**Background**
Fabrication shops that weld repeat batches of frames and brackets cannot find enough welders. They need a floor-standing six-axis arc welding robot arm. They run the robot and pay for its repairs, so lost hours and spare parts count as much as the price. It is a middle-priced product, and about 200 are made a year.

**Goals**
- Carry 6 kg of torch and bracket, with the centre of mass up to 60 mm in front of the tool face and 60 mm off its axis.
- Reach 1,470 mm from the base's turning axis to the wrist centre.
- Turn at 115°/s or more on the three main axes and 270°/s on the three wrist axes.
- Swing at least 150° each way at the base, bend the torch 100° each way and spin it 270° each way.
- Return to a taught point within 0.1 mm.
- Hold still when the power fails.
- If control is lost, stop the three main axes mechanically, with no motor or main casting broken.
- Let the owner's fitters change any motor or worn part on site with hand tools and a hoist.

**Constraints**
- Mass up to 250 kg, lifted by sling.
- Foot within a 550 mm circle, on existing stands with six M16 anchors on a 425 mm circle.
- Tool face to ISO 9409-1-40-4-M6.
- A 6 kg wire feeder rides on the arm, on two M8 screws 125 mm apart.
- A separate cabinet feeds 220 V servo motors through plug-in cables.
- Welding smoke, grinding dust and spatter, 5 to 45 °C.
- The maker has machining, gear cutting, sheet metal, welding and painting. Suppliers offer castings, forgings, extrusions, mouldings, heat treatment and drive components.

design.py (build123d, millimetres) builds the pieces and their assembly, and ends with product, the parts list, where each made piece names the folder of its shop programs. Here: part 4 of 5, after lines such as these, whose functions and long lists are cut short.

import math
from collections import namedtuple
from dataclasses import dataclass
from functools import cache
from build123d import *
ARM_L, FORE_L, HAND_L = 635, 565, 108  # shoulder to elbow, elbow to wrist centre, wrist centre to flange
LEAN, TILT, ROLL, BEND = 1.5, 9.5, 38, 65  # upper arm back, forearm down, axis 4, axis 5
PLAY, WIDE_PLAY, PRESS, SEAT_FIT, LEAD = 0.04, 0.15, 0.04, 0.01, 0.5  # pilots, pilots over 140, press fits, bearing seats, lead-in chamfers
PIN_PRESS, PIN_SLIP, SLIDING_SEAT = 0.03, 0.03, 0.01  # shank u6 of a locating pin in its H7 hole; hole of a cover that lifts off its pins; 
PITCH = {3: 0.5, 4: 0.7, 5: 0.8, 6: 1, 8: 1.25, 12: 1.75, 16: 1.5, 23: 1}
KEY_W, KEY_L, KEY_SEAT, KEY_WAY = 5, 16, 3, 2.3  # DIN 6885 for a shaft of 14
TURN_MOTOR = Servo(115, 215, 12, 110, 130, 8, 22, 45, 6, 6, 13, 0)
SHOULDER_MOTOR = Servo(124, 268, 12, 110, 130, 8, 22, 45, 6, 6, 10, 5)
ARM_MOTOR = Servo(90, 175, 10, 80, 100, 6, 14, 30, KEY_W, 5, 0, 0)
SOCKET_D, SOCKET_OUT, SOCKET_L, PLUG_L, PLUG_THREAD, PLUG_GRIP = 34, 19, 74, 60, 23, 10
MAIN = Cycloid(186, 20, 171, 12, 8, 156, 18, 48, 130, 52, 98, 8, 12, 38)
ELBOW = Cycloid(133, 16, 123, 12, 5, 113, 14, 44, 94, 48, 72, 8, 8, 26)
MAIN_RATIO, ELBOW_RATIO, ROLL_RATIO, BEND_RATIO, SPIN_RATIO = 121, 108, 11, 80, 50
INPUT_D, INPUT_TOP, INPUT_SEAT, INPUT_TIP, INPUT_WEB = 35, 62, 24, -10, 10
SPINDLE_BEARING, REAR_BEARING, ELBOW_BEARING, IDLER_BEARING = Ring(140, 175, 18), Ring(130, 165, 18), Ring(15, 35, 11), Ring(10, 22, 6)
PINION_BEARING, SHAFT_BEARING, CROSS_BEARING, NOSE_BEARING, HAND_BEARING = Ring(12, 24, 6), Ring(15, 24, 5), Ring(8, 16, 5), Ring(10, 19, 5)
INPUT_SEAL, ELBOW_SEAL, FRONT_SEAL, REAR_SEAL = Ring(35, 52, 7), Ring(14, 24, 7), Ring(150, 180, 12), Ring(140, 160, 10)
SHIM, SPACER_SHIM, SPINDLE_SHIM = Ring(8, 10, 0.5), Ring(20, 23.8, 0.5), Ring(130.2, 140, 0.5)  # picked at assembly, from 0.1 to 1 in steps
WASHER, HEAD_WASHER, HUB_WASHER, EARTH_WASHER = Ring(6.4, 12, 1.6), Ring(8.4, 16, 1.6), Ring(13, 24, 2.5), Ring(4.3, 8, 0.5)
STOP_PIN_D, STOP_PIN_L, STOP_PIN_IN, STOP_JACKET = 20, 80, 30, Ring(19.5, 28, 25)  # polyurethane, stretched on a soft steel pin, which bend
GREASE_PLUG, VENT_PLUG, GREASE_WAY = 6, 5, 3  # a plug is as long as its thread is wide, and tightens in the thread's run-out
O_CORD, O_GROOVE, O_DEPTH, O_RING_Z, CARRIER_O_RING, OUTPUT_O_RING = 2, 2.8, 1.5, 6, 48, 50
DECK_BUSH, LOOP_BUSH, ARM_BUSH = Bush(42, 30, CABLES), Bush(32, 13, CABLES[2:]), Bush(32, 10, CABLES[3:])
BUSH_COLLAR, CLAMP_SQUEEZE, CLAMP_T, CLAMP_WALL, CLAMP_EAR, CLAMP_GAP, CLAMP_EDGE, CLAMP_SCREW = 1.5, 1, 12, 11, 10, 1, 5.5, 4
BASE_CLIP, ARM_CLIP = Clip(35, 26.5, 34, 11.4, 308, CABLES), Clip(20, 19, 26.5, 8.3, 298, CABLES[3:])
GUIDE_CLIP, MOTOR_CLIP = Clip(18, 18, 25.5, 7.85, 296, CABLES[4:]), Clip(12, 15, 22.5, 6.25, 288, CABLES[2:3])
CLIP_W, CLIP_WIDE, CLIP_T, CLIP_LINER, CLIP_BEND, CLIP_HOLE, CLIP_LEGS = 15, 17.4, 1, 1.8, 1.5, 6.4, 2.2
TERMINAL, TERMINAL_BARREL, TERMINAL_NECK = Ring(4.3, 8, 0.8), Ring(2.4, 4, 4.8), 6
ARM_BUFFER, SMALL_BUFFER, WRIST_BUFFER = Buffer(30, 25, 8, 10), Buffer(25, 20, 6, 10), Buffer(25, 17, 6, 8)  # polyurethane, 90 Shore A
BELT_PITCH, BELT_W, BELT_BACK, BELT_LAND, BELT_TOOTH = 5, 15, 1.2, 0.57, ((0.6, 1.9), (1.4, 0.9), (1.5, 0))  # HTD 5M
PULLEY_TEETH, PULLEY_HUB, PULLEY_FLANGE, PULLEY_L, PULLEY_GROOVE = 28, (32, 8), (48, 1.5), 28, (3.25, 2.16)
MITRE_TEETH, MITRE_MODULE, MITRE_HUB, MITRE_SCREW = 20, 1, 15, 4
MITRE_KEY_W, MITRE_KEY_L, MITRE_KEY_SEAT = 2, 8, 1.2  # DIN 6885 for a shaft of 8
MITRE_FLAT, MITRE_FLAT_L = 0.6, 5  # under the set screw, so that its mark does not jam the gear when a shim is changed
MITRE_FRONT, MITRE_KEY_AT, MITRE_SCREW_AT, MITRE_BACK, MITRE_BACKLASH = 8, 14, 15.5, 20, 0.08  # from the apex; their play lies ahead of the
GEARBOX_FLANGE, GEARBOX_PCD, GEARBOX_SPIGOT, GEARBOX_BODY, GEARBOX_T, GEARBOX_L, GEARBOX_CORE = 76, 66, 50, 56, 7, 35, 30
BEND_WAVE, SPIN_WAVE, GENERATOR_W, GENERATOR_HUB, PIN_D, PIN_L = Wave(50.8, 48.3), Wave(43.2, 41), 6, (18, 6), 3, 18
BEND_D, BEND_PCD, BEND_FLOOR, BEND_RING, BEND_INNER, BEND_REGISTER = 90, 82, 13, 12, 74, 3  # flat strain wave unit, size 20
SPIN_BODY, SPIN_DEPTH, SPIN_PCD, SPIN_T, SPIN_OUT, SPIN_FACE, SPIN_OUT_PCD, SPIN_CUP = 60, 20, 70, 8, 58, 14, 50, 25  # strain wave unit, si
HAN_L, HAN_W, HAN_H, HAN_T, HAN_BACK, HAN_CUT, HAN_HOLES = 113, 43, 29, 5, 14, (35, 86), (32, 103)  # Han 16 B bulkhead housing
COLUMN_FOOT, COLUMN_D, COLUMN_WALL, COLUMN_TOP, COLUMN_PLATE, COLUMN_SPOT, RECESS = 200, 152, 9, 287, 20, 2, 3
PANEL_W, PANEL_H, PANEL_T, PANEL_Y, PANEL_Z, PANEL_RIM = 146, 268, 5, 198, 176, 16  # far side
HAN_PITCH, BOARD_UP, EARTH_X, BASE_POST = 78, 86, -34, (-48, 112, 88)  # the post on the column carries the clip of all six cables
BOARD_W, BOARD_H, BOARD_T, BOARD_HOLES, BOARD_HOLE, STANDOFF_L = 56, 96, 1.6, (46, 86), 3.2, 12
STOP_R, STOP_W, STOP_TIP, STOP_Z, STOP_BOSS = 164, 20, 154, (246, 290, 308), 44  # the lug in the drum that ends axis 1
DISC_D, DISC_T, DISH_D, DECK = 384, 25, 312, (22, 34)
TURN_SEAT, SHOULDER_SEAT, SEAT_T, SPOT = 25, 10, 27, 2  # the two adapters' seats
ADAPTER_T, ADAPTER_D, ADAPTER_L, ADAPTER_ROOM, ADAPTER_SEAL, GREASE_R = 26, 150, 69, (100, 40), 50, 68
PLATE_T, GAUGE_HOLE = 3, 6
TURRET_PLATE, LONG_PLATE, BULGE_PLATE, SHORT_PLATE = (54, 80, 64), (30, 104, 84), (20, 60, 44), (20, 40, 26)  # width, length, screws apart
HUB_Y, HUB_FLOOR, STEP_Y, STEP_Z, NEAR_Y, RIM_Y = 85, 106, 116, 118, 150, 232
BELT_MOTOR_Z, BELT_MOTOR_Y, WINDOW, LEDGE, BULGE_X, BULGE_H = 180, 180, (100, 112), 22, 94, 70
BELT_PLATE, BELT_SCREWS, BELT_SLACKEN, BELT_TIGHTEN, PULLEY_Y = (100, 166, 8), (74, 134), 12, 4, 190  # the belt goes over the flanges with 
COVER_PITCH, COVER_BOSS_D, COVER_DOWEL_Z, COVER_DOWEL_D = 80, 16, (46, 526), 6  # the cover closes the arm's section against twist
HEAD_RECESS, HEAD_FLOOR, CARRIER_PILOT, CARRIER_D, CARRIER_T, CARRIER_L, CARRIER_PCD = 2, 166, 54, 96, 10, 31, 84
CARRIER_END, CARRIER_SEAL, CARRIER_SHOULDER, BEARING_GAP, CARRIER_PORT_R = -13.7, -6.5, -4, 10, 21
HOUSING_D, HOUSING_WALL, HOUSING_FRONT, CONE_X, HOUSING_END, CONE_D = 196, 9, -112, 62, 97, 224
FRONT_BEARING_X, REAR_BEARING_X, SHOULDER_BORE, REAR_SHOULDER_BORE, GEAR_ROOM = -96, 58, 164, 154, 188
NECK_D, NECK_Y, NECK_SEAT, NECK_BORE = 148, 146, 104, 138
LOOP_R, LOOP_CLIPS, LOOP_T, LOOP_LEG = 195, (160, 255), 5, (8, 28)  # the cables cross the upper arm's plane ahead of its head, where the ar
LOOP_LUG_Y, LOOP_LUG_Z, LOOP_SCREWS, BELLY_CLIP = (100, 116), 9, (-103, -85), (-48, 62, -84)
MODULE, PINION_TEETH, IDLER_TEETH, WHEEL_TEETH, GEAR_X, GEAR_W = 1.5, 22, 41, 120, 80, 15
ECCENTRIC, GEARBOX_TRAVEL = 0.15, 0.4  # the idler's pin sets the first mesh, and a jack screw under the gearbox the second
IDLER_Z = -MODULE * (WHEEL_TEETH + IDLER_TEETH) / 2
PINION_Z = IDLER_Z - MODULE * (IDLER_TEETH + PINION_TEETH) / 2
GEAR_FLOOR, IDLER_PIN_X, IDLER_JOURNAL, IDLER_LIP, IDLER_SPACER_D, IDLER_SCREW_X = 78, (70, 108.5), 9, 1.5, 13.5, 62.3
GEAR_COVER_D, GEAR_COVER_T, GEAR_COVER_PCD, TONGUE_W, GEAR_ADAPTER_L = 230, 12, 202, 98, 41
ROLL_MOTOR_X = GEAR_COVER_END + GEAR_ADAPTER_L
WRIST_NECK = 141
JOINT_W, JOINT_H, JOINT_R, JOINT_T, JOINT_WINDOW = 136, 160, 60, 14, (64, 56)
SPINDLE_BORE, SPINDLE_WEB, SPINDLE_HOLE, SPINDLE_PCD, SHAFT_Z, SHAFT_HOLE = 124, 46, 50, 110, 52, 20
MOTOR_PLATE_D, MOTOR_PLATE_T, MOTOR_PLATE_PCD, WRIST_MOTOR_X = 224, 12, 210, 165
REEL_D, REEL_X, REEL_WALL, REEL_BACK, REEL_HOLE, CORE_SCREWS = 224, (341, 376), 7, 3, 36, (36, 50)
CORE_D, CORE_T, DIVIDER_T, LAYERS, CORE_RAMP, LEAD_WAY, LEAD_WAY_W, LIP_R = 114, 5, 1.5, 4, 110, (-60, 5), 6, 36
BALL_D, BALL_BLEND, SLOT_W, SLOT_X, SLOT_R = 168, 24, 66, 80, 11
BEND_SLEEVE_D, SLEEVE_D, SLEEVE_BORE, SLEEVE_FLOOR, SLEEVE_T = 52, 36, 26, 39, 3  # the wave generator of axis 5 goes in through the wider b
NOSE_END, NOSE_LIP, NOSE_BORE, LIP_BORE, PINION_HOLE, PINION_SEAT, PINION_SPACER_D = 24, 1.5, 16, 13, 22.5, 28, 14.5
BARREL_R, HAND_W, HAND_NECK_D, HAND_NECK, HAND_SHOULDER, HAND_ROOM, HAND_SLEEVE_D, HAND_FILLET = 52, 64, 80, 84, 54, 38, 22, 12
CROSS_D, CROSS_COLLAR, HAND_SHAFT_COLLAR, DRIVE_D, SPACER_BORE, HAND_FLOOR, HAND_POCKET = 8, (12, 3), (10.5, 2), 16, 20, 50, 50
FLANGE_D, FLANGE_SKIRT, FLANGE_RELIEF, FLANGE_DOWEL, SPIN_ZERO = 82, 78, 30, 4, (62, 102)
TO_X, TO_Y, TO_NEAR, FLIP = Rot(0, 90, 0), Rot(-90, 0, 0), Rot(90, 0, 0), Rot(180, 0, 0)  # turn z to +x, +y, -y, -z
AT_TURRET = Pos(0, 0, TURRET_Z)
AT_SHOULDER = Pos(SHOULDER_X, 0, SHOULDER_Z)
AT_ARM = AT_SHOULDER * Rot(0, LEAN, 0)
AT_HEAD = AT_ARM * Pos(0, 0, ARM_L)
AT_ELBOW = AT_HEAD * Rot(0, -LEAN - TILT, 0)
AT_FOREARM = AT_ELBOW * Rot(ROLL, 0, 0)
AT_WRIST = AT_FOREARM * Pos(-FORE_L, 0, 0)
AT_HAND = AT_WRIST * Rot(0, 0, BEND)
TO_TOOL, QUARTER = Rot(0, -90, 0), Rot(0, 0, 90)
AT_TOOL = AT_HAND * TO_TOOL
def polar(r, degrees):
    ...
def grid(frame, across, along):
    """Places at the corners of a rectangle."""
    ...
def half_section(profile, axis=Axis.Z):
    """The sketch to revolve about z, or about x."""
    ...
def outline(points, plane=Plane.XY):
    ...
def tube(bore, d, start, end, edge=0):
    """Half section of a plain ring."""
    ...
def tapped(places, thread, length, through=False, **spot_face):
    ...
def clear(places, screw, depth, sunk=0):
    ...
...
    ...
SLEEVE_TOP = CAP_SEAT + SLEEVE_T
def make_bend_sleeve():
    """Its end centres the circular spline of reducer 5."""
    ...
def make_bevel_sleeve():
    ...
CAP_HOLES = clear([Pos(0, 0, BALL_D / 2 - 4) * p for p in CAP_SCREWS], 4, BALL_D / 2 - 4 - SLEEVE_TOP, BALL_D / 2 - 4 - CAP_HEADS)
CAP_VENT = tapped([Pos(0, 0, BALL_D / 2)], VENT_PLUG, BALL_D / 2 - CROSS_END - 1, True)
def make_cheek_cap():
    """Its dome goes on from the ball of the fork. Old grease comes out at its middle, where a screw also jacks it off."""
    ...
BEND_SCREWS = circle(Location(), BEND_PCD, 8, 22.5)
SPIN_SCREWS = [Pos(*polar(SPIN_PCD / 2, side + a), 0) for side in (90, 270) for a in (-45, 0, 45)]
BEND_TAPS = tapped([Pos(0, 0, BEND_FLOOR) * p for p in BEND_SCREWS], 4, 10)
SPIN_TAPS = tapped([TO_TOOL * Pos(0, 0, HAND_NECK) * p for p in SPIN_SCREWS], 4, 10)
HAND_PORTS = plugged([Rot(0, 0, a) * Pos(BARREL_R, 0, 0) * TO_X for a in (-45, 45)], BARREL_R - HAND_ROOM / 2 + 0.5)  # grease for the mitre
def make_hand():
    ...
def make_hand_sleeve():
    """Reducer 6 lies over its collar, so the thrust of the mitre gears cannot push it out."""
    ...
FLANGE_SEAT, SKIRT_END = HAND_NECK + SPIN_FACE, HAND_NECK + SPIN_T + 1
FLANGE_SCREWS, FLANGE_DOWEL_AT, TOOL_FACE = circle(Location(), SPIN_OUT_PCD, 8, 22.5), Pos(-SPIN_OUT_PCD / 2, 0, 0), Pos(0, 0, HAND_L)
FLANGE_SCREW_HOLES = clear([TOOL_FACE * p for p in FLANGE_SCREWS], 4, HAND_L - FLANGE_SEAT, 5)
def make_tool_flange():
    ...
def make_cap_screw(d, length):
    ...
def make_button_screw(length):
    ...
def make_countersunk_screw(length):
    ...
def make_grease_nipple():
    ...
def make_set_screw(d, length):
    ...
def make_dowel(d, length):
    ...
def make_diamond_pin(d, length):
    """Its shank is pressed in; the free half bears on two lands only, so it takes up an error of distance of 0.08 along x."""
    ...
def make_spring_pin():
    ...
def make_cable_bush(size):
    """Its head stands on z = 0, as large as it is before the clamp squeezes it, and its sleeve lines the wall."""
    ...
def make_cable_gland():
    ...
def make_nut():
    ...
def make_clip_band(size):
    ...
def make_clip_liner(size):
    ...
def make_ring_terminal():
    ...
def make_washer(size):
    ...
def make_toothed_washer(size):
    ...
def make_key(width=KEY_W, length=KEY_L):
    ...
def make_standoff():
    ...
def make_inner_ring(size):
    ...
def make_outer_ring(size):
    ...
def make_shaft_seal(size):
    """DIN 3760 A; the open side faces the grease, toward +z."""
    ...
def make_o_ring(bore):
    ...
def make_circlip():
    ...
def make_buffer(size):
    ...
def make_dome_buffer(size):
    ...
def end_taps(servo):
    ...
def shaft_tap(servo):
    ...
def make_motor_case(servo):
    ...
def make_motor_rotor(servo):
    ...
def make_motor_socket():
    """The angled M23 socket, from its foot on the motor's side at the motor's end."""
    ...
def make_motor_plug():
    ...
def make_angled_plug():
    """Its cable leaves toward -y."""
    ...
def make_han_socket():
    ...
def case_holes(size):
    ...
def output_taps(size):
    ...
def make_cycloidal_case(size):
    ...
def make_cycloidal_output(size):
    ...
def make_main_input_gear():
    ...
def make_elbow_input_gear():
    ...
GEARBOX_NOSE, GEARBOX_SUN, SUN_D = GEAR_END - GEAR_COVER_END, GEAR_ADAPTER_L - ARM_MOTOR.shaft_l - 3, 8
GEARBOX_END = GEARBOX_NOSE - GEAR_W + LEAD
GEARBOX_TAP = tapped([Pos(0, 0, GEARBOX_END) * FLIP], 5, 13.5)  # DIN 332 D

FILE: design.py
def make_gearbox_case():
    bore, neck = GEARBOX_CORE / 2 + PLAY, GEARBOX_CORE / 2 - 3
    return turned([(bore, 1 - GEAR_COVER_T), ((GEARBOX_SPIGOT - PLAY) / 2, 1 - GEAR_COVER_T, LEAD), ((GEARBOX_SPIGOT - PLAY) / 2, 0), ((GEARBOX_FLANGE - PLAY) / 2, 0),
                   ((GEARBOX_FLANGE - PLAY) / 2, GEARBOX_T, LEAD), (GEARBOX_BODY / 2, GEARBOX_T), (GEARBOX_BODY / 2, GEARBOX_L, 1), (neck, GEARBOX_L), (neck, GEARBOX_L - 4),
                   (bore, GEARBOX_L - 4)], clear([Pos(0, 0, GEARBOX_T) * p for p in GEARBOX_SCREWS], 4, GEARBOX_T))


def make_gearbox_output():
    with BuildPart() as output:
        end, shaft = GEARBOX_END, (PINION_BORE - SLIDING_SEAT) / 2
        revolve(half_section([(0, end), (shaft, end, LEAD), (shaft, GEARBOX_NOSE), (GEARBOX_CORE / 2, GEARBOX_NOSE), (GEARBOX_CORE / 2, GEARBOX_SUN - PLAY),
                              (SUN_D / 2 + LEAD, GEARBOX_SUN - PLAY), (SUN_D / 2 + LEAD, -5), (0, -5)]), Axis.Z)
        extrude(key_seat(PINION_BORE, end + GEAR_W / 2, KEY_W - PLAY, GEAR_W - 2), amount=KEY_W)
        drill(GEARBOX_TAP)
    return output.part


def make_gearbox_input():
    with BuildPart() as sun:
        neck, shoulder, floor = GEARBOX_CORE / 2 - 3 - PLAY, GEARBOX_L - 4 - PLAY, GEAR_ADAPTER_L - ARM_MOTOR.shaft_l
        revolve(half_section([(0, -4), (SUN_D / 2, -4), (SUN_D / 2, GEARBOX_SUN), (GEARBOX_CORE / 2, GEARBOX_SUN), (GEARBOX_CORE / 2, shoulder), (neck, shoulder), (neck, GEARBOX_L),
                              (ARM_MOTOR.shaft / 2, GEARBOX_L, LEAD), (ARM_MOTOR.shaft / 2, floor), (0, floor)]), Axis.Z)
        add(keyway(ARM_MOTOR.shaft, KEY_W, floor, GEARBOX_L), mode=Mode.SUBTRACT)
    return sun.part


BEND_CASE_TAPS = tapped([Pos(0, 0, SLOT_W / 2) * p for p in CASE_SCREWS], 4, 13)
SPIN_OUTPUT_TAPS = tapped([Pos(0, 0, FLANGE_SEAT) * p for p in FLANGE_SCREWS], 4, 9)


def make_bend_case():
    teeth, r, back, front = BEND_WAVE.pitch_d / 2 + PLAY, BEND_INNER / 2 - PLAY, BEND_FLOOR + 1.5 + PLAY, SLOT_W / 2
    return turned([(teeth, back, LEAD), (r, back, LEAD), (r, front, LEAD), (BEND_SLEEVE_D / 2, front, 0.3), (BEND_SLEEVE_D / 2, front - BEND_REGISTER), (teeth, front - BEND_REGISTER)], BEND_CASE_TAPS)


def make_bend_output():
    cup, inside, floor, top = BEND_WAVE.pitch_d / 2 - PLAY, BEND_WAVE.generator / 2 + PLAY, BEND_FLOOR + 1.5, BEND_FLOOR + BEND_RING
    return turned([(inside, BEND_FLOOR), ((BEND_D - PLAY) / 2, BEND_FLOOR, 0.3), ((BEND_D - PLAY) / 2, top), (BEND_INNER / 2, top), (BEND_INNER / 2, floor), (cup, floor),
                   (cup, BEND_WAVE_END), (inside, BEND_WAVE_END, 0.3)], clear([Pos(0, 0, top) * p for p in BEND_SCREWS], 4, BEND_RING))


def wave_generator(size, pin):
    """A spring pin through its hub takes its torque and its thrust."""
    (hub, hub_l), bore = GENERATOR_HUB, CROSS_D / 2 + SLIDING_SEAT
    start, shoulder, end = pin - hub_l / 2, pin + hub_l / 2, pin + hub_l / 2 + GENERATOR_W
    return turned([(bore, start), (hub / 2, start), (hub / 2, shoulder), (size.generator / 2, shoulder, 0.3), (size.generator / 2, end, 0.3), (bore, end)],
                  reamed([Pos(0, hub / 2, pin) * TO_Y], PIN_D, hub, True))


def make_bend_generator():
    return wave_generator(BEND_WAVE, BEND_PIN)


def make_spin_generator():
    return wave_generator(SPIN_WAVE, SPIN_PIN)


def make_spin_case():
    teeth, front, body = SPIN_WAVE.pitch_d / 2 + PLAY, HAND_NECK + SPIN_T, (SPIN_BODY - PLAY) / 2
    return turned([(teeth, SPIN_BACK), (body, SPIN_BACK, LEAD), (body, HAND_NECK), (HAND_NECK_D / 2, HAND_NECK, LEAD), (HAND_NECK_D / 2, front, LEAD), (SPIN_OUT / 2 + PLAY, front),
                   (SPIN_OUT / 2 + PLAY, HAND_NECK + 1), (teeth, HAND_NECK + 1)], clear([Pos(0, 0, front) * p for p in SPIN_SCREWS], 4, SPIN_T))


def make_spin_output():
    cup, inside, r, floor = SPIN_WAVE.pitch_d / 2 - PLAY, SPIN_WAVE.generator / 2 + PLAY, (SPIN_OUT - PLAY) / 2, SPIN_BACK + SPIN_CUP
    return turned([(0, floor), (inside, floor), (inside, SPIN_BACK, 0.3), (cup, SPIN_BACK), (cup, HAND_NECK + 1.1), (r, HAND_NECK + 1.1), (r, FLANGE_SEAT, 0.3),
                   (0, FLANGE_SEAT)], SPIN_OUTPUT_TAPS, reamed([Pos(0, 0, FLANGE_SEAT) * FLANGE_DOWEL_AT], FLANGE_DOWEL, 7))


# ================================================================ bought: mitre gears, pulleys and belt
def mitre_section(z):
    """The teeth cut square to the axis, z from the apex. They stand a quarter pitch off x, so that like gears mesh."""
    cone, virtual = MITRE_MODULE * MITRE_TEETH / math.sqrt(2), MITRE_TEETH * math.sqrt(2)
    flanks = [(z * math.tan(math.pi / 4 + math.atan(h / cone)), math.degrees(flank(virtual, MITRE_MODULE, cone + h, MITRE_BACKLASH)) * math.sqrt(2))
              for h in [MITRE_MODULE * k for k in (-1.25, -0.6, 0, 0.55, 1.1)]]
    tooth = [(r, -a) for r, a in flanks] + flanks[::-1]
    return outline([polar(r, a + 360 * (k + 0.25) / MITRE_TEETH) for k in range(MITRE_TEETH) for r, a in tooth], Plane.XY.offset(z))


MITRE_TAP = tapped([Pos(0, MITRE_HUB / 2, MITRE_SCREW_AT) * TO_Y], MITRE_SCREW, (MITRE_HUB - CROSS_D) / 2 + 1, True)


def make_mitre_gear():
    pitch, slant, toe, bore = MITRE_MODULE * MITRE_TEETH / 2, MITRE_MODULE * math.sqrt(0.5), 0.7, CROSS_D + SLIDING_SEAT
    with BuildPart() as gear:
        revolve(half_section([(bore / 2, MITRE_FRONT), (2 * toe * pitch - MITRE_FRONT, MITRE_FRONT), (toe * (pitch + slant), toe * (pitch - slant)), (pitch + slant, pitch - slant),
                              (pitch - 1.5, pitch + 1.5), (bore / 2, pitch + 1.5)]), Axis.Z)
        loft([mitre_section(pitch / 2), mitre_section(pitch + 2)], ruled=True, mode=Mode.INTERSECT)
        revolve(half_section(tube(bore, MITRE_HUB, pitch + 1.5, MITRE_BACK)), Axis.Z)
        add(keyway(CROSS_D, MITRE_KEY_W, MITRE_FRONT, MITRE_BACK), mode=Mode.SUBTRACT)
        drill(MITRE_TAP)
    return gear.part


PULLEY_R, BELT_SPAN = PULLEY_TEETH * BELT_PITCH / (2 * math.pi), ARM_L - BELT_MOTOR_Z
PULLEY_TAPS = tapped([Rot(0, 0, a) * Pos(PULLEY_HUB[0] / 2, 0, PULLEY_HUB[1] / 2) * TO_X for a in (0, 90)], 5, PULLEY_HUB[0] / 2 - KEY_W, True)


def make_pulley():
    (hub, hub_l), (flange, flange_t), r = PULLEY_HUB, PULLEY_FLANGE, PULLEY_R - BELT_LAND
    with BuildPart() as pulley:
        revolve(half_section([(ARM_MOTOR.shaft / 2, 0, LEAD), (hub / 2, 0, LEAD), (hub / 2, hub_l), (flange / 2, hub_l), (flange / 2, hub_l + flange_t), (r, hub_l + flange_t),
                              (r, PULLEY_L - flange_t), (flange / 2, PULLEY_L - flange_t), (flange / 2, PULLEY_L), (ARM_MOTOR.shaft / 2, PULLEY_L)]), Axis.Z)
        with BuildSketch(Plane.XY.offset(hub_l + flange_t)):
            with PolarLocations(r, PULLEY_TEETH):
                SlotOverall(2 * PULLEY_GROOVE[1], PULLEY_GROOVE[0])
        extrude(amount=PULLEY_L - hub_l - 2 * flange_t, mode=Mode.SUBTRACT)
        add(keyway(ARM_MOTOR.shaft, KEY_W, 0, PULLEY_L), mode=Mode.SUBTRACT)
        drill(PULLEY_TAPS)
    return pulley.part


def belt_point(s, height):
    """The point s along the pitch line, from the +x side of the first pulley toward the second at -y."""
    half = BELT_SPAN + math.pi * PULLEY_R
    turn, s = divmod(s % (2 * half), half)
    x, y = polar(PULLEY_R + height, -math.degrees(max(s - BELT_SPAN, 0) / PULLEY_R))
    y -= min(s, BELT_SPAN)
    return (-x, -BELT_SPAN - y) if turn else (x, y)


BELT_TEETH = 2 * BELT_SPAN // BELT_PITCH + PULLEY_TEETH


def make_belt():
    tooth = [(-u, depth) for u, depth in BELT_TOOTH[::-1]] + list(BELT_TOOTH)
    with BuildPart() as belt:
        with BuildSketch(Plane.XY.offset(-BELT_W / 2), mode=Mode.PRIVATE) as back:
            SlotCenterPoint((0, -BELT_SPAN / 2), (0, 0), 2 * (PULLEY_R + BELT_BACK))
        teeth = Wire.make_polygon([(*belt_point(k * BELT_PITCH + u, -BELT_LAND - depth), -BELT_W / 2) for k in range(BELT_TEETH) for u, depth in tooth])
        extrude(Face(back.sketch.wire(), [teeth]), amount=BELT_W, dir=(0, 0, 1), clean=False)
    return belt.part


# ================================================================ where the units sit
TURN_AT = Pos(0, 0, COLUMN_TOP + MAIN.face)
SHOULDER_AT = AT_SHOULDER * Pos(0, SHOULDER_SEAT + ADAPTER_T, 0) * TO_NEAR
MAINS, MAIN_OUTPUTS = [TURN_AT, SHOULDER_AT], [TURN_AT, SHOULDER_AT * Rot(0, 0, -LEAN)]
ELBOW_CASE_AT, ELBOW_OUTPUT_AT = [frame * Pos(0, NECK_SEAT, 0) * TO_NEAR for frame in (AT_ELBOW, AT_HEAD)]
BELT_AT, ELBOW_SHAFT_AT = AT_ARM * Pos(0, 0, BELT_MOTOR_Z) * TO_Y, AT_HEAD * TO_Y
BELT_PLATE_AT, CARRIER_AT = BELT_AT * Pos(0, 0, BELT_MOTOR_Y), ELBOW_SHAFT_AT * Pos(0, 0, HEAD_FLOOR)
PULLEYS = [BELT_AT * Pos(0, 0, PULLEY_Y), ELBOW_SHAFT_AT * Pos(0, 0, ELBOW_SHAFT_END) * FLIP]
HOUSED, ROLLED = AT_ELBOW * TO_X, AT_FOREARM * TO_X  # along axis 4: what stands and what turns
IDLER_AT = HOUSED * Pos(-IDLER_Z, 0, 0) * Rot(0, 0, -ROLL * WHEEL_TEETH / IDLER_TEETH)
IDLER_PIN_AT = HOUSED * Pos(-IDLER_Z, ECCENTRIC, 0)
PINION_AT = HOUSED * Pos(-PINION_Z, 0, 0) * Rot(0, 0, (ROLL * WHEEL_TEETH + 180) / PINION_TEETH)
SOCKET_NEAR = Rot(0, 0, -90)
CROSSES = [AT_WRIST * cheek for cheek in CHEEKS]
DRIVES = [cross * Pos(0, 0, SHAFT_Z) * TO_X * SOCKET_NEAR for cross in CROSSES]
COUPLINGS = [drive * Pos(0, 0, FORE_L) for drive in DRIVES]
HAND_SHAFT_AT = AT_TOOL * Rot(0, 0, -BEND)
MITRES = [*DRIVES, *[cross * Pos(0, 0, SHAFT_Z) for cross in CROSSES], CROSSES[1], HAND_SHAFT_AT]
SERVOS = [TURN_MOTOR, SHOULDER_MOTOR] + 4 * [ARM_MOTOR]
MOTORS = [*[frame * Pos(0, 0, ADAPTER_L) for frame in MAINS], BELT_PLATE_AT * FLIP, HOUSED * Pos(-PINION_Z, 0, ROLL_MOTOR_X) * SOCKET_NEAR,
          *[frame * Pos(0, 0, WRIST_MOTOR_X) for frame in COUPLINGS]]
SOCKETS = [motor * Pos(servo.frame / 2 + servo.terminal, 0, servo.length) for motor, servo in zip(MOTORS, SERVOS)]
PLUGS = [socket * Pos(SOCKET_OUT, 0, -SOCKET_L) for socket in SOCKETS]
MOTOR_SCREWS = [motor_screws(motor * Pos(0, 0, servo.flange), servo) for motor, servo in zip(MOTORS, SERVOS)]
BOARD_AT = PANEL * Pos(0, -BOARD_UP, -STANDOFF_L) * FLIP * QUARTER
REFERENCES = [(AT_TURRET * TURRET_PLATE_AT, TURRET_PLATE), (AT_TURRET * HORN_PLATE_AT, SHORT_PLATE), (AT_ARM * LONG_PLATE_ON, LONG_PLATE), (AT_ARM * BULGE_PLATE_ON, BULGE_PLATE)]
BUSHES, BUSH_SIZES = [AT_TURRET * DECK_CLAMP_AT, AT_TURRET * FAR_CLAMP_AT, AT_ARM * FOOT_CLAMP_AT, AT_ARM * COVER_CLAMP_AT], [DECK_BUSH, LOOP_BUSH, LOOP_BUSH, ARM_BUSH]
CLAMP_HALVES = [p * Rot(0, 0, a) for p in BUSHES for a in (0, 180)]
CLAMP_FIXINGS = [q for p, size in zip(BUSHES, BUSH_SIZES) for q in clamp_taps(p, size).seats(above=CLAMP_T)]
CLAMP_BOLTS = [q for p, size in zip(BUSHES, BUSH_SIZES) for q in clamp_holes(size)[1].seats(p)]
STOP_BOLTS, STOP_BOLT_SCREWS = [AT_TURRET * p for p in stop_bolts()], stop_bolt_holes()[1].seats(AT_TURRET, LEAD)
LOOP_AT, DRUM_PLATE_AT = AT_ELBOW * Pos(0, 0, LOOP_LUG_Z), ROLLED * Pos(0, 0, DRUM_PLATE_X)
CLIPS = [BASE_POST_TAP.seats()[0] * Rot(0, 0, 180), *[p * QUARTER for p in POST_TAPS.seats(AT_ARM)[:2] + LOOP_CLIP_TAPS.seats(LOOP_AT)], *BELLY_TAP.seats(AT_ELBOW), *LOBE_TAP.seats(AT_ELBOW),
         POST_TAPS.seats(AT_ARM)[2] * QUARTER, GUIDE_TAP.seats(HOUSED)[0] * SOCKET_NEAR]
CLIP_SIZES = [BASE_CLIP] + 5 * [ARM_CLIP] + [GUIDE_CLIP, MOTOR_CLIP, GUIDE_CLIP]
CLIP_LOOPS = [p * Pos(0, -size.screw_x, 0) * QUARTER for p, size in zip(CLIPS, CLIP_SIZES)]
STOP_AT, EARTH = AT_TURRET * Pos(-STOP_R, 0, STOP_PIN_IN - STOP_PIN_L), EARTH_TAP.seats(PANEL)[0]
GREASE_PLUGS = [p for holes, frame in ((GREASE_HOLES, TURN_AT), (GREASE_HOLES, SHOULDER_AT), (SIDE_TAPS, AT_ELBOW), (DRAIN_TAP, AT_ELBOW), (NECK_PORT, AT_ELBOW), (HUB_DRAIN, AT_ARM),
                                       (CARRIER_PORT, CARRIER_AT), (HAND_PORTS, AT_HAND), (COLUMN_DRAIN, Location())) for p in holes.seats(frame)]
OUTPUT_SEATS = COLUMN_HOLES.seats() + HUB_HOLES.seats(AT_ARM)
OUTPUT_O_RINGS = [Pos(0, 0, COLUMN_TOP - O_DEPTH / 2), AT_ARM * Pos(0, HUB_Y + RECESS + O_DEPTH / 2, 0) * TO_NEAR]
BELT_BOLTS = BELT_TAPS.seats(AT_ARM, BELT_PLATE[2])
SPINDLE_BEARING_AT, REAR_BEARING_AT = [HOUSED * Pos(0, 0, x) for x in (FRONT_BEARING_X, REAR_BEARING_X)]
ELBOW_BEARINGS = [CARRIER_AT * Pos(0, 0, z) for z in CARRIER_BEARINGS]
GEAR_PINS = [p * Pos(0, -PIN_L / 2, z) * TO_Y for p, z in ((AT_WRIST, BEND_PIN), (HAND_SHAFT_AT, SPIN_PIN))]
MITRE_KEYS = [p * Pos(CROSS_D / 2 - MITRE_KEY_SEAT, 0, MITRE_KEY_AT) * TO_X for p in MITRES]
MITRE_SCREWS = [p * Pos(0, CROSS_D / 2 - MITRE_FLAT + MITRE_SCREW, MITRE_SCREW_AT) * TO_Y for p in MITRES]
SHIMS = [p * Pos(0, 0, MITRE_BACK) for p in MITRES] + [cross * Pos(0, 0, CROSS_SHOULDER) for cross in CROSSES]
IDLER_BEARINGS = [IDLER_AT * Pos(0, 0, GEAR_X + IDLER_LIP + k * IDLER_BEARING.width) for k in (0, 1)]
NOSE_BEARINGS = [cross * Pos(0, 0, z + NOSE_LIP) for cross, z in zip(CROSSES, NOSE_ENDS)]
CROSS_BEARINGS = [cross * Pos(0, 0, CAP_BEARING) for cross in CROSSES] + [AT_TOOL * Pos(0, 0, z) for z in HAND_BEARINGS]
PINION_BEARINGS = [drive * Pos(0, 0, PINION_SEAT) for drive in DRIVES]
SHAFT_BEARINGS = [drive * Pos(0, 0, WRIST_NECK - SHAFT_BEARING.width) for drive in DRIVES]
HAND_BEARING_AT = CROSSES[1] * Pos(0, 0, HAND_W / 2 - HAND_BEARING.width)
KEYS = [frame * Pos(ARM_MOTOR.shaft / 2 - KEY_SEAT, 0, z) * TO_X for frame, z in [*[(ELBOW_SHAFT_AT, z) for z in ELBOW_KEYS], *[(drive, DRIVE_KEY) for drive in DRIVES]]]

if __name__ == "__main__":
    screw, buffer, seal = make_cap_screw, make_buffer, make_shaft_seal

    adapter, input_gear_1, socket, plug, han = make_motor_adapter(), make_main_input_gear(), make_motor_socket(), make_motor_plug(), make_han_socket()
    standoff, pulley, coupling, nipple, dome_buffer = make_standoff(), make_pulley(), make_coupling(), make_grease_nipple(), make_dome_buffer(WRIST_BUFFER)
    drive_shaft, bearing_spacer, pinion_spacer, mitre_gear = make_drive_shaft(), make_bearing_spacer(), make_pinion_spacer(), make_mitre_gear()
    cheek_cap, stop_bolt, deck_clamp, cable_clamp, nut = make_cheek_cap(), make_stop_bolt(), make_deck_clamp(), make_cable_clamp(), make_nut()
    drum_core, drum_divider, cable_gland = make_drum_core(), make_drum_divider(), make_cable_gland()
    assembly = Compound(children=[
        Location() * make_base(),  # Base-1
        PANEL * make_connector_panel(),  # Connector panel-1
        PANEL * make_battery_hatch(),  # Battery hatch-1
        *[p * screw(5, 12) for p in PANEL_TAPS.seats(above=PANEL_T)],  # Panel screw
        *[PANEL * p * han for p in HANS],  # Harness socket
        *[p * screw(4, 10) for p in HAN_TAPS.seats(PANEL, HAN_T)],  # Socket screw
        EARTH * make_ring_terminal(),  # Earth terminal-1
        EARTH * Pos(0, 0, TERMINAL.width) * make_toothed_washer(EARTH_WASHER),  # Toothed lock washer-1
        EARTH * Pos(0, 0, TERMINAL.width + EARTH_WASHER.width) * screw(4, 6),  # Earth screw-1
        *[PANEL * p * standoff for p in STANDOFFS],  # Standoff
        BOARD_AT * make_battery_board(),  # Battery board-1
        *[p * screw(3, 8) for p in grid(PANEL * Pos(0, -BOARD_UP, PANEL_T) * QUARTER, *BOARD_HOLES) + grid(BOARD_AT * Pos(0, 0, BOARD_T), *BOARD_HOLES)],  # Board screw

        AT_TURRET * make_turret(),  # Turret-1
        STOP_AT * make_dowel(STOP_PIN_D, STOP_PIN_L),  # Stop pin-1
        STOP_AT * Pos(0, 0, STOP_PIN_D / 10) * make_washer(STOP_JACKET),  # Stop bush jacket-1
        AT_TURRET * Pos(-STOP_R - STOP_PIN_D / 2 - 16, 0, DISC_T / 2) * TO_TOOL * make_set_screw(6, 16),  # Stop screw, thread lock-1
        *[p * stop_bolt for p in STOP_BOLTS],  # Stop bolt
        *[p * make_set_screw(6, 12) for p in STOP_BOLT_SCREWS],  # Stop set screw, thread lock
        BUSHES[0] * make_cable_bush(DECK_BUSH),  # Deck bush-1
        *[p * make_cable_bush(LOOP_BUSH) for p in BUSHES[1:3]],  # Turret bush
        BUSHES[3] * make_cable_bush(ARM_BUSH),  # Arm bush-1
        *[p * deck_clamp for p in CLAMP_HALVES[:2]],  # Deck clamp
        *[p * cable_clamp for p in CLAMP_HALVES[2:]],  # Cable clamp
        *[p * screw(CLAMP_SCREW, 25) for p in CLAMP_BOLTS],  # Clamp bolt, thread lock
        *[p * Pos(0, 0, -2 * CLAMP_EAR) * FLIP * nut for p in CLAMP_BOLTS],  # Clamp nut
        *[p * screw(CLAMP_SCREW, 20) for p in CLAMP_FIXINGS],  # Clamp screw
        *[p * make_cycloidal_case(MAIN) for p in MAINS],  # Main reducer case
        *[p * make_cycloidal_output(MAIN) for p in MAIN_OUTPUTS],  # Main reducer output
        *[p * input_gear_1 for p in MAINS],  # Main reducer input gear
        *[p * Pos(0, 0, INPUT_SEAT - INPUT_WEB) * FLIP * screw(6, 25) for p in MAINS],  # Input gear screw, thread lock
        *[p * Pos(0, 0, O_RING_Z) * make_o_ring(MAIN.spigot - 2 * O_DEPTH) for p in MAINS],  # Main O-ring
        *[p * make_o_ring(OUTPUT_O_RING) for p in OUTPUT_O_RINGS],  # Output O-ring
        *[p * Pos(0, 0, HUB_WASHER.width) * screw(12, 40) for p in OUTPUT_SEATS],  # Output screw
        *[p * make_washer(HUB_WASHER) for p in OUTPUT_SEATS],  # Hub washer
        *[p * adapter for p in MAINS],  # Motor adapter
        *[p * Pos(0, 0, ADAPTER_SEAL + INPUT_SEAL.width) * FLIP * seal(INPUT_SEAL) for p in MAINS],  # Input seal
        *[p * screw(8, 70) for p in TURN_HOLES.seats(AT_TURRET) + SHOULDER_HOLES.seats(AT_TURRET)],  # Adapter screw
        *[p * make_set_screw(GREASE_PLUG, GREASE_PLUG) for p in GREASE_PLUGS],  # Grease plug, thread lock
        MOTORS[0] * make_motor_case(TURN_MOTOR),  # Turn motor case-1
        MOTORS[0] * make_motor_rotor(TURN_MOTOR),  # Turn motor rotor-1
        SOCKETS[0] * socket,  # Turn motor socket-1
        MOTORS[1] * make_motor_case(SHOULDER_MOTOR),  # Shoulder motor case-1
        MOTORS[1] * make_motor_rotor(SHOULDER_MOTOR),  # Shoulder motor rotor-1
        SOCKETS[1] * socket,  # Shoulder motor socket-1
        *[p * screw(8, 25) for p in MOTOR_SCREWS[0] + MOTOR_SCREWS[1]],  # Main motor screw
        *[p * make_motor_case(ARM_MOTOR) for p in MOTORS[2:]],  # Arm motor case
        *[p * make_motor_rotor(ARM_MOTOR) for p in MOTORS[2:]],  # Arm motor rotor
        *[p * socket for p in SOCKETS[2:]],  # Arm motor socket
        *[p * plug for p in PLUGS[:2]],  # Motor plug
        PLUGS[2] * make_angled_plug(),  # Angled motor plug-1
        *[p * plug for p in PLUGS[3:]],  # Arm motor plug
        REFERENCES[0][0] * make_turret_reference_plate(),  # Turret reference plate-1
        REFERENCES[2][0] * make_long_reference_plate(),  # Long reference plate-1
        REFERENCES[1][0] * make_short_reference_plate(),  # Short reference plate-1
        REFERENCES[3][0] * make_bulge_reference_plate(),  # Bulge reference plate-1
        *[p * make_button_screw(10) for frame, size in REFERENCES for p in plate_screws(frame * Pos(0, 0, PLATE_T), size)],  # Reference plate screw, thread lock

        AT_ARM * make_upper_arm(),  # Upper arm-1
        AT_ARM * make_arm_cover(),  # Arm cover-1
        *[p * screw(6, 20) for holes in COVER_HOLES for p in holes.seats(AT_ARM)],  # Arm cover screw
        RIM_DOWEL_HOLES.seats(AT_ARM, -8)[0] * make_dowel(COVER_DOWEL_D, 16),  # Cover dowel-1
        RIM_DOWEL_HOLES.seats(AT_ARM, -8)[1] * QUARTER * make_diamond_pin(COVER_DOWEL_D, 16),  # Cover diamond pin-1
        *[p * buffer(ARM_BUFFER) for p in BUFFER_TAPS.seats(AT_ARM)],  # Arm buffer
        *[p * buffer(SMALL_BUFFER) for p in ELBOW_BUFFER_TAPS.seats(AT_ARM)],  # Small buffer
        CLIP_LOOPS[0] * make_clip_band(BASE_CLIP),  # Base clip band-1
        CLIP_LOOPS[0] * make_clip_liner(BASE_CLIP),  # Base clip liner-1
        *[p * make_clip_band(ARM_CLIP) for p in CLIP_LOOPS[1:6]],  # Arm clip band
        *[p * make_clip_liner(ARM_CLIP) for p in CLIP_LOOPS[1:6]],  # Arm clip liner
        CLIP_LOOPS[7] * make_clip_band(MOTOR_CLIP),  # Motor clip band-1
        CLIP_LOOPS[7] * make_clip_liner(MOTOR_CLIP),  # Motor clip liner-1
        *[p * make_clip_band(GUIDE_CLIP) for p in CLIP_LOOPS[6::2]],  # Guide clip band
        *[p * make_clip_liner(GUIDE_CLIP) for p in CLIP_LOOPS[6::2]],  # Guide clip liner
        *[p * Pos(0, 0, CLIP_LEGS) * make_washer(WASHER) for p in CLIPS],  # Clip washer
        *[p * Pos(0, 0, CLIP_LEGS + WASHER.width) * screw(6, 12) for p in CLIPS],  # Clip screw, thread lock
        BELT_PLATE_AT * make_belt_motor_plate(),  # Belt motor plate-1
        *[p * make_washer(WASHER) for p in BELT_BOLTS],  # Washer
        *[p * Pos(0, 0, WASHER.width) * screw(6, 20) for p in BELT_BOLTS],  # Belt plate screw
        *[p * screw(6, 18) for p in MOTOR_SCREWS[2]],  # Belt motor screw
        *[p * pulley for p in PULLEYS],  # Timing pulley
        *[q * make_set_screw(5, 6) for p in PULLEYS for q in (PULLEY_TAPS.seats(p, -1)[0], PULLEY_TAPS.seats(p, -3)[1])],  # Pulley set screw, thread lock
        PULLEYS[0] * Pos(0, 0, (PULLEY_L + PULLEY_HUB[1]) / 2) * make_belt(),  # Timing belt-1
        CARRIER_AT * make_bearing_carrier(),  # Bearing carrier-1
        *[p * screw(5, 20) for p in CARRIER_SCREW_HOLES.seats(CARRIER_AT)],  # Carrier screw
        *[p * make_washer(HEAD_WASHER) for p in HEAD_HOLES.seats(AT_ARM)],  # Head washer
        *[p * screw(8, 30) for p in HEAD_HOLES.seats(AT_ARM, HEAD_WASHER.width)],  # Head screw
        *[p * make_inner_ring(ELBOW_BEARING) for p in ELBOW_BEARINGS],  # Elbow bearing inner
        *[p * make_outer_ring(ELBOW_BEARING) for p in ELBOW_BEARINGS],  # Elbow bearing outer
        CARRIER_AT * Pos(0, 0, CLIP_Z) * make_circlip(),  # Circlip-1
        CARRIER_AT * Pos(0, 0, CARRIER_SEAL) * FLIP * seal(ELBOW_SEAL),  # Elbow seal-1
        CARRIER_AT * Pos(0, 0, O_RING_STEP - O_DEPTH / 2) * make_o_ring(CARRIER_O_RING),  # Carrier O-ring-1
        ELBOW_SHAFT_AT * make_elbow_shaft(),  # Elbow shaft-1
        *[p * make_key() for p in KEYS],  # Key
        ELBOW_SHAFT_AT * make_elbow_input_gear(),  # Elbow reducer input gear-1
        ELBOW_SHAFT_TAP.seats(ELBOW_SHAFT_AT, INPUT_WEB)[0] * screw(4, 16),  # Elbow gear screw, thread lock-1
        ELBOW_OUTPUT_AT * make_cycloidal_output(ELBOW),  # Elbow reducer output-1
        ELBOW_CASE_AT * make_cycloidal_case(ELBOW),  # Elbow reducer case-1
        ELBOW_CASE_AT * Pos(0, 0, O_RING_Z) * make_o_ring(ELBOW.spigot - 2 * O_DEPTH),  # Elbow O-ring-1
        *[p * screw(5, 30) for p in NECK_TAPS.seats(AT_ELBOW, ELBOW.flange_t)],  # Neck screw

        AT_ELBOW * make_elbow_housing(),  # Elbow housing-1
        LOOP_AT * make_loop_bracket(),  # Loop bracket-1
        *[p * screw(6, 20) for p in LOOP_TAPS.seats(AT_ELBOW, LOOP_T)],  # Loop bracket screw, thread lock
        SPINDLE_BEARING_AT * make_inner_ring(SPINDLE_BEARING),  # Spindle bearing inner-1
        SPINDLE_BEARING_AT * make_outer_ring(SPINDLE_BEARING),  # Spindle bearing outer-1
        REAR_BEARING_AT * make_inner_ring(REAR_BEARING),  # Rear bearing inner-1
        REAR_BEARING_AT * make_outer_ring(REAR_BEARING),  # Rear bearing outer-1
        HOUSED * Pos(0, 0, HOUSING_FRONT) * seal(FRONT_SEAL),  # Front seal-1
        HOUSED * Pos(0, 0, REAR_SEAL_X + REAR_SEAL.width) * FLIP * seal(REAR_SEAL),  # Rear seal-1
        HOUSED * make_gear_cover(),  # Gear cover-1
        *[p * screw(5, 16) for p in GEAR_COVER_SCREWS.seats(HOUSED) + MOTOR_PLATE_SCREWS.seats(ROLLED)],  # Plate screw
        *[p * Pos(0, 0, -8) * make_diamond_pin(5, 16) for p in (HOUSED * Pos(0, 0, HOUSING_END) * COVER_DOWEL, ROLLED * Pos(0, 0, MOTOR_PLATE_X) * PLATE_DOWEL * QUARTER)],  # Plate dowel
        IDLER_PIN_AT * make_idler_pin(),  # Idler pin-1
        IDLER_PIN_AT * Pos(0, 0, IDLER_SCREW_X) * FLIP * make_countersunk_screw(16),  # Idler screw, thread lock-1
        IDLER_PIN_AT * Pos(0, 0, IDLER_PIN_SEAT[1]) * make_idler_spacer(),  # Idler spacer-1
        *[p * make_inner_ring(IDLER_BEARING) for p in IDLER_BEARINGS],  # Idler bearing inner
        *[p * make_outer_ring(IDLER_BEARING) for p in IDLER_BEARINGS],  # Idler bearing outer
        IDLER_AT * make_idler_gear(),  # Idler gear-1
        PINION_AT * make_roll_pinion(),  # Roll pinion-1
        PINION_AT * make_pinion_washer(),  # Pinion washer-1
        PINION_WASHER_HOLE.seats(PINION_AT)[0] * make_countersunk_screw(16),  # Pinion screw, thread lock-1
        HOUSED * GEARBOX_AT * make_gearbox_case(),  # Gearbox case-1
        PINION_AT * COVER_FACE * make_gearbox_output(),  # Gearbox output-1
        HOUSED * GEARBOX_AT * SOCKET_NEAR * make_gearbox_input(),  # Gearbox input-1
        *[HOUSED * GEARBOX_AT * p * Pos(0, 0, GEARBOX_T) * screw(4, 16) for p in GEARBOX_SCREWS],  # Gearbox screw
        JACK_TAP.seats(HOUSED, 25 - JACK_TAP.depth - PLAY / 2)[0] * make_set_screw(6, 25),  # Jack screw, thread lock-1
        HOUSED * GEARBOX_AT * make_gearbox_housing(),  # Gearbox housing-1
        *[p * screw(6, 60) for p in MOTOR_SCREWS[3]],  # Roll motor screw
        HOUSED * make_drum_bracket(),  # Drum bracket-1
        *[p * screw(4, 12) for p in BRACKET_HOLES.seats(HOUSED)],  # Bracket screw
        HOUSED * make_cable_drum(),  # Cable drum-1
        *[p * screw(5, 35) for p in SADDLE_HOLES.seats(HOUSED)],  # Saddle screw

        AT_FOREARM * make_forearm(),  # Forearm-1
        ROLLED * make_seal_sleeve(),  # Seal sleeve-1
        ROLLED * make_roll_gear(),  # Roll gear-1
        ROLLED * Pos(0, 0, COLLAR_FACE - SPINDLE_SHIM.width) * make_washer(SPINDLE_SHIM),  # Spindle shim-1
        ROLLED * make_front_ring(),  # Front ring-1
        ROLLED * SPINDLE_DOWEL * Pos(0, 0, GEAR_X - 10) * make_dowel(6, 45),  # Spindle dowel-1
        *[p * screw(6, 55) for p in RING_SCREW_HOLES.seats(ROLLED)],  # Spindle screw
        ROLLED * make_motor_plate(),  # Motor plate-1
        *[p * screw(6, 20) for p in MOTOR_SCREWS[4] + MOTOR_SCREWS[5]],  # Wrist motor screw
        *[p * coupling for p in COUPLINGS],  # Coupling
        *[COUPLING_TAP.seats(p)[0] * make_set_screw(5, 6) for p in COUPLINGS],  # Coupling set screw, thread lock
        DRUM_PLATE_AT * make_drum_plate(),  # Drum plate-1
        *[p * cable_gland for p in GLAND_TAPS.seats(DRUM_PLATE_AT)],  # Cable gland
        *[p * make_button_screw(10) for p in DRUM_PLATE_HOLES.seats(DRUM_PLATE_AT)],  # Drum plate screw, thread lock
        *[ROLLED * Pos(0, 0, x - DIVIDER_T) * drum_divider for x in CORE_X],  # Drum divider
        *[ROLLED * Pos(0, 0, x) * Rot(0, 0, 180 * (k // 2)) * drum_core for k, x in enumerate(CORE_X)],  # Drum core
        ROLLED * Pos(0, 0, CORE_X[-1] + CORE_T) * make_drum_cover(),  # Drum cover-1
        *[ROLLED * Pos(0, 0, CORE_X[-1] + CORE_T + REEL_BACK) * p * screw(5, 35) for p in SPOOL_SCREWS],  # Core screw, thread lock

        AT_WRIST * make_wrist_fork(),  # Wrist fork-1
        *[p * screw(5, 25) for p in FORK_TAPS.seats(AT_WRIST, JOINT_T)],  # Wrist screw
        FORK_DOWEL_HOLES.seats(AT_WRIST, -8)[0] * make_dowel(6, 16),  # Wrist dowel-1
        FORK_DOWEL_HOLES.seats(AT_WRIST, -8)[1] * QUARTER * make_diamond_pin(6, 16),  # Wrist diamond pin-1
        *[p * drive_shaft for p in DRIVES],  # Drive shaft
        *[p * bearing_spacer for p in DRIVES],  # Bearing spacer
        *[p * Pos(0, 0, SPACER_END) * make_washer(SPACER_SHIM) for p in DRIVES],  # Spacer shim
        *[p * pinion_spacer for p in DRIVES],  # Pinion spacer
        *[p * make_inner_ring(PINION_BEARING) for p in PINION_BEARINGS],  # Pinion bearing inner
        *[p * make_outer_ring(PINION_BEARING) for p in PINION_BEARINGS],  # Pinion bearing outer
        *[p * make_inner_ring(SHAFT_BEARING) for p in SHAFT_BEARINGS],  # Shaft bearing inner
        *[p * make_outer_ring(SHAFT_BEARING) for p in SHAFT_BEARINGS],  # Shaft bearing outer
        *[p * mitre_gear for p in MITRES],  # Mitre gear
        *[p * make_key(MITRE_KEY_W, MITRE_KEY_L) for p in MITRE_KEYS],  # Mitre key
        *[p * make_set_screw(MITRE_SCREW, MITRE_SCREW) for p in MITRE_SCREWS],  # Mitre set screw, thread lock
        *[p * make_spring_pin() for p in GEAR_PINS],  # Gear pin
        *[p * make_washer(SHIM) for p in SHIMS],  # Shim
        CROSSES[0] * make_bend_shaft(),  # Bend shaft-1
        CROSSES[1] * make_cross_shaft(),  # Cross shaft-1
        *[p * make_inner_ring(NOSE_BEARING) for p in NOSE_BEARINGS],  # Nose bearing inner
        *[p * make_outer_ring(NOSE_BEARING) for p in NOSE_BEARINGS],  # Nose bearing outer
        *[p * make_inner_ring(CROSS_BEARING) for p in CROSS_BEARINGS],  # Cross bearing inner
        *[p * make_outer_ring(CROSS_BEARING) for p in CROSS_BEARINGS],  # Cross bearing outer
        CROSSES[0] * make_bend_sleeve(),  # Bend sleeve-1
        CROSSES[1] * make_bevel_sleeve(),  # Bevel sleeve-1
        *[p * cheek_cap for p in CROSSES],  # Cheek cap
        *[AT_WRIST * p * Pos(0, 0, SLEEVE_TOP) * screw(4, 45) for p in CASE_SCREWS],  # Bend case screw
        *[p * screw(4, 16) for cross in CROSSES for p in CAP_HOLES.seats(cross)],  # Short cap screw
        *[CAP_VENT.seats(cross)[0] * make_set_screw(VENT_PLUG, VENT_PLUG) for cross in CROSSES],  # Vent plug, thread lock
        *[holes.seats(AT_WRIST)[0] * nipple for holes in NIPPLE_TAPS],  # Grease nipple
        *[p * dome_buffer for p in WRIST_BUFFER_TAPS.seats(AT_WRIST)],  # Wrist buffer
        AT_WRIST * make_bend_case(),  # Bend reducer case-1
        AT_HAND * make_bend_output(),  # Bend reducer output-1
        AT_WRIST * make_bend_generator(),  # Bend wave generator-1
        *[p * screw(4, 20) for p in BEND_TAPS.seats(AT_HAND, BEND_RING)],  # Bend reducer screw
        HAND_BEARING_AT * make_inner_ring(HAND_BEARING),  # Hand bearing inner-1
        HAND_BEARING_AT * make_outer_ring(HAND_BEARING),  # Hand bearing outer-1

        AT_HAND * make_hand(),  # Hand-1
        AT_TOOL * make_hand_sleeve(),  # Hand sleeve-1
        HAND_SHAFT_AT * make_hand_shaft(),  # Hand shaft-1

        HAND_SHAFT_AT * make_spin_generator(),  # Spin wave generator-1
        AT_TOOL * make_spin_case(),  # Spin reducer case-1
        AT_TOOL * make_spin_output(),  # Spin reducer output-1
        *[p * screw(4, 16) for p in SPIN_TAPS.seats(AT_HAND, SPIN_T)],  # Spin reducer screw
        AT_TOOL * make_tool_flange(),  # Tool flange-1
        AT_TOOL * FLANGE_DOWEL_AT * Pos(0, 0, FLANGE_SEAT + 6) * FLIP * make_diamond_pin(FLANGE_DOWEL, 12),  # Flange dowel-1
        *[p * screw(4, 12) for p in FLANGE_SCREW_HOLES.seats(AT_TOOL)],  # Flange screw
    ])

    # ------------------------------------------------------------ words of the product
    def copies(name, first=1, last=None):
        return [f"{name}-{k}" for k in range(first, (last or first) + 1)]

    def ones(*names):
        return [f"{name}-1" for name in names]

    def bearings(name, first=1, last=None):
        return copies(name + " inner", first, last) + copies(name + " outer", first, last)

    def at(frame, *point):
        return [round(v, 3) for v in (frame * Pos(*point or (0, 0, 0))).position]

    def way(frame, *direction):
        return [round(v, 6) for v in ((frame * Pos(*direction or (0, 0, 1))).position - frame.position).normalized()]

    def made(name, material, finish):
        return {name: {"folder": name.lower().replace(" ", "_"), "material": material, "finish": finish}}

    def standard(name, code, finish="blackened steel"):
        return {name: {"bought": code, "finish": finish}}

    def bought(name, sold_as, material, finish, grams, *threads):
        return {name: {"bought": sold_as, "material": material, "finish": finish, "grams": grams, "threads": [t for some in threads for t in some]}}

    def taps(holes):
        return [{"male": False, "d": holes.thread, "pitch": PITCH[holes.thread], "from": at(p), "to": at(p, 0, 0, -holes.tapped)} for p in holes.places]

    def thread(male, d, start, end):
        return [{"male": male, "d": d, "pitch": PITCH[d], "from": start, "to": end}]

    def bearing(name, code, grams=0):
        if grams:
            return {**bought(name + " inner", code, "bearing steel 100Cr6", "bright steel", 0.45 * grams), **bought(name + " outer", code, "bearing steel 100Cr6", "bright steel", 0.55 * grams)}
        return {**standard(name + " inner", code, "bright steel"), **standard(name + " outer", code, "bright steel")}

    def lip_seal(name, size, grams, kind="A"):
        return bought(name, f"rotary shaft seal {size.bore} x {size.d} x {size.width}, type {kind}, nbr", "rubber", "black rubber", grams)

    def stop_buffer(name, size, grams, shape="cylindrical"):
        sold_as = f"polyurethane stop buffer {size.d} x {size.height}, {shape}, 90 Shore A, stud M{size.stud}"
        return bought(name, sold_as, "polyurethane rubber", "black rubber", grams, thread(True, size.stud, [0, 0, 0], [0, 0, -size.stud_l]))

    def grommet(name, size, grams):
        return bought(name, f"slit cable grommet for a {size.hole} mm hole, {size.length} long under a head of {CLAMP_T}, for {len(size.cables)} cables", "rubber", "black rubber", grams)

    def p_clip(name, size, band_grams, liner_grams):
        sold_as = f"P-clip {size.d} mm, legs {size.end} long, band {CLIP_W} wide, rubber-lined steel, M6"
        return {f"{name} band": {"bought": sold_as, "material": "zinc steel", "finish": "zinc steel", "grams": band_grams},
                f"{name} liner": {"bought": sold_as, "material": "rubber", "finish": "black rubber", "grams": liner_grams, "flexible": True}}

    def servo_motor(name, servo, rating, brake, grams):
        sold_as = f"AC servo motor {rating}, 220 V, with absolute encoder, thermistor and 24 V holding brake of {brake} N m"
        return {**bought(name + " case", sold_as, "aluminium", "#1b1d22 paint", 0.76 * grams, taps(end_taps(servo)) if servo is ARM_MOTOR else []),
                **bought(name + " rotor", sold_as, "steel", "bright steel", 0.24 * grams, taps(shaft_tap(servo))),
                **bought(name + " socket", sold_as, "zinc", "nickel", 120, thread(True, PLUG_THREAD, [SOCKET_OUT, 0, -SOCKET_L], [SOCKET_OUT, 0, -SOCKET_L - PLUG_GRIP]))}

    def press(firsts, seconds):
        """Each of the first on its own second, or all on the same one."""
        return [[a, b, "press"] for a, b in zip(firsts, seconds * len(firsts) if len(seconds) == 1 else seconds)]

    def hinge(name, on, moves, frame, travel=None):
        return {"name": name, "type": "hinge", "on": on, "moves": moves, "at": at(frame), "axis": way(frame), **({"range": travel} if travel else {})}

    def geared(follows, drive, ratio, *between, **more):
        return {"follows": follows, "drive": drive, "ratio": ratio, "between": list(between), **more}

    def put(names, frame=None, travel=0):
        """A step; the pieces come in against the frame's z."""
        names = [names] if isinstance(names, str) else names
        return {"put": names, **({"from": way(frame), "travel": travel} if frame else {})}

    def group(name, frame, travel, *steps):
        """What is built on the bench and then goes in as one."""
        return [{"group": name, "steps": [s for step in steps for s in (step if isinstance(step, list) else [step])]}, put("@" + name, frame, travel)]

    def motor(k):
        name, n = (("Turn motor", 1), ("Shoulder motor", 1))[k - 1] if k < 3 else ("Arm motor", k - 2)
        return [f"{name} {part}-{n}" for part in ("case", "socket", "rotor")]

    RED, BARE, IRON, CAST, BAR, STEEL, CASE_STEEL = "#d0161b paint", "aluminium", "ductile iron", "aluminium A356", "aluminium 6061-T6", "steel C45", "case-hardening steel 16MnCr5"
    GREY, GEAR_STEEL = "#7d8085 paint", "alloy steel 42CrMo4"
    MAIN_UNIT, ELBOW_UNIT = f"cycloidal reducer size 60, ratio {MAIN_RATIO}, with output bearing", f"cycloidal reducer size 25, ratio {ELBOW_RATIO}, with output bearing"
    ROLL_UNIT, PLUG = f"low-backlash planetary gearbox size 60, ratio {ROLL_RATIO}, 3 arcmin", "M23 hybrid plug, keyed, 28 A: power, brake and encoder"
    PLUG_NUT = thread(False, PLUG_THREAD, [0, 0, 0], [0, 0, -PLUG_GRIP - 1])
    BEND_UNIT, SPIN_UNIT = f"flat strain wave reducer size 20, ratio {BEND_RATIO}, with output bearing", f"strain wave reducer size 17, ratio {SPIN_RATIO}, with output bearing"
    pieces = {
        **made("Base", IRON, RED), **made("Turret", IRON, RED), **made("Upper arm", CAST, RED), **made("Arm cover", CAST, RED), **made("Elbow housing", CAST, RED),
        **made("Forearm", CAST, RED), **made("Wrist fork", CAST, GREY), **made("Hand", BAR, BARE), **made("Cheek cap", BAR, GREY), **made("Tool flange", STEEL, "blackened steel"),
        **made("Connector panel", "mild steel S235", "zinc steel"), **made("Battery board", "FR4", "green"),
        **made("Turret reference plate", "stainless steel 304", "stainless steel"), **made("Long reference plate", "stainless steel 304", "stainless steel"),
        **made("Short reference plate", "stainless steel 304", "stainless steel"), **made("Bulge reference plate", "stainless steel 304", "stainless steel"),
        **made("Idler pin", STEEL, "bright steel"), **made("Seal sleeve", CASE_STEEL, "bright steel"), **made("Motor adapter", BAR, RED), **made("Belt motor plate", "mild steel S235", "blackened steel"),
        **made("Bearing carrier", STEEL, "bright steel"), **made("Elbow shaft", STEEL, "bright steel"), **made("Gear cover", BAR, RED), **made("Gearbox housing", BAR, RED),
        **made("Roll pinion", GEAR_STEEL, "bright steel"), **made("Idler gear", GEAR_STEEL, "bright steel"), **made("Roll gear", GEAR_STEEL, "bright steel"),
        **made("Idler spacer", STEEL, "bright steel"), **made("Front ring", BAR, BARE), **made("Motor plate", BAR, BARE), **made("Coupling", STEEL, "bright steel"),
        **made("Drum plate", BAR, BARE), **made("Cable drum", BAR, BARE), **made("Drum cover", "aluminium 5052-H32", BARE), **made("Drum bracket", BAR, BARE),
        **made("Drum core", "acetal (POM)", "white plastic"), **made("Drum divider", "acetal (POM)", "white plastic"), **made("Deck clamp", BAR, RED), **made("Cable clamp", BAR, RED),
        **made("Battery hatch", "mild steel S235", "zinc steel"), **made("Stop bolt", STEEL, "blackened steel"), **made("Loop bracket", "mild steel S235", RED),
        **made("Drive shaft", STEEL, "bright steel"), **made("Bearing spacer", BAR, BARE), **made("Cross shaft", STEEL, "bright steel"), **made("Hand shaft", STEEL, "bright steel"),
        **made("Bevel sleeve", STEEL, "bright steel"), **made("Hand sleeve", STEEL, "bright steel"), **made("Bend sleeve", BAR, BARE), **made("Bend shaft", STEEL, "bright steel"),
        **made("Pinion spacer", STEEL, "bright steel"), **made("Pinion washer", STEEL, "bright steel"),

        **servo_motor("Turn motor", TURN_MOTOR, "1.5 kW, 4.8 N m, 3000 rpm", 8, 8200), **servo_motor("Shoulder motor", SHOULDER_MOTOR, "2 kW, 6.4 N m, 3000 rpm", 8, 11500),
        **servo_motor("Arm motor", ARM_MOTOR, "750 W, 2.4 N m at 3000 rpm, 5000 rpm at most", 2.5, 3600),
        **bought("Motor plug", PLUG, "zinc", "nickel", 130, PLUG_NUT), **bought("Arm motor plug", "black " + PLUG, "zinc", "#1b1d22 paint", 130, PLUG_NUT),
        **bought("Angled motor plug", "black right-angle " + PLUG, "zinc", "#1b1d22 paint", 150, PLUG_NUT),
        **bought("Harness socket", "Han 16 B bulkhead socket with two levers, keyed, 40 contacts 16 A", "aluminium", "light grey paint", 260),
        **bought("Main reducer case", MAIN_UNIT, "steel", "bright steel", 4300, taps(case_holes(MAIN))),
        **bought("Main reducer output", MAIN_UNIT, "steel", "bright steel", 5000, taps(output_taps(MAIN))), **bought("Main reducer input gear", MAIN_UNIT, "steel", "bright steel", 380),
        **bought("Elbow reducer case", ELBOW_UNIT, "steel", "bright steel", 1800), **bought("Elbow reducer output", ELBOW_UNIT, "steel", "bright steel", 2400, taps(output_taps(ELBOW))),
        **bought("Elbow reducer input gear", ELBOW_UNIT, "steel", "bright steel", 120),
        **bought("Gearbox case", ROLL_UNIT, "steel", "bright steel", 700), **bought("Gearbox input", ROLL_UNIT, "steel", "bright steel", 80),
        **bought("Gearbox output", ROLL_UNIT, "steel", "bright steel", 110, taps(GEARBOX_TAP)),
        **bought("Bend reducer case", BEND_UNIT, "steel", "bright steel", 315, taps(BEND_CASE_TAPS)), **bought("Bend reducer output", BEND_UNIT, "steel", "bright steel", 230),
        **bought("Bend wave generator", BEND_UNIT, "steel", "bright steel", 90), **bought("Spin reducer case", SPIN_UNIT, "steel", "bright steel", 380),
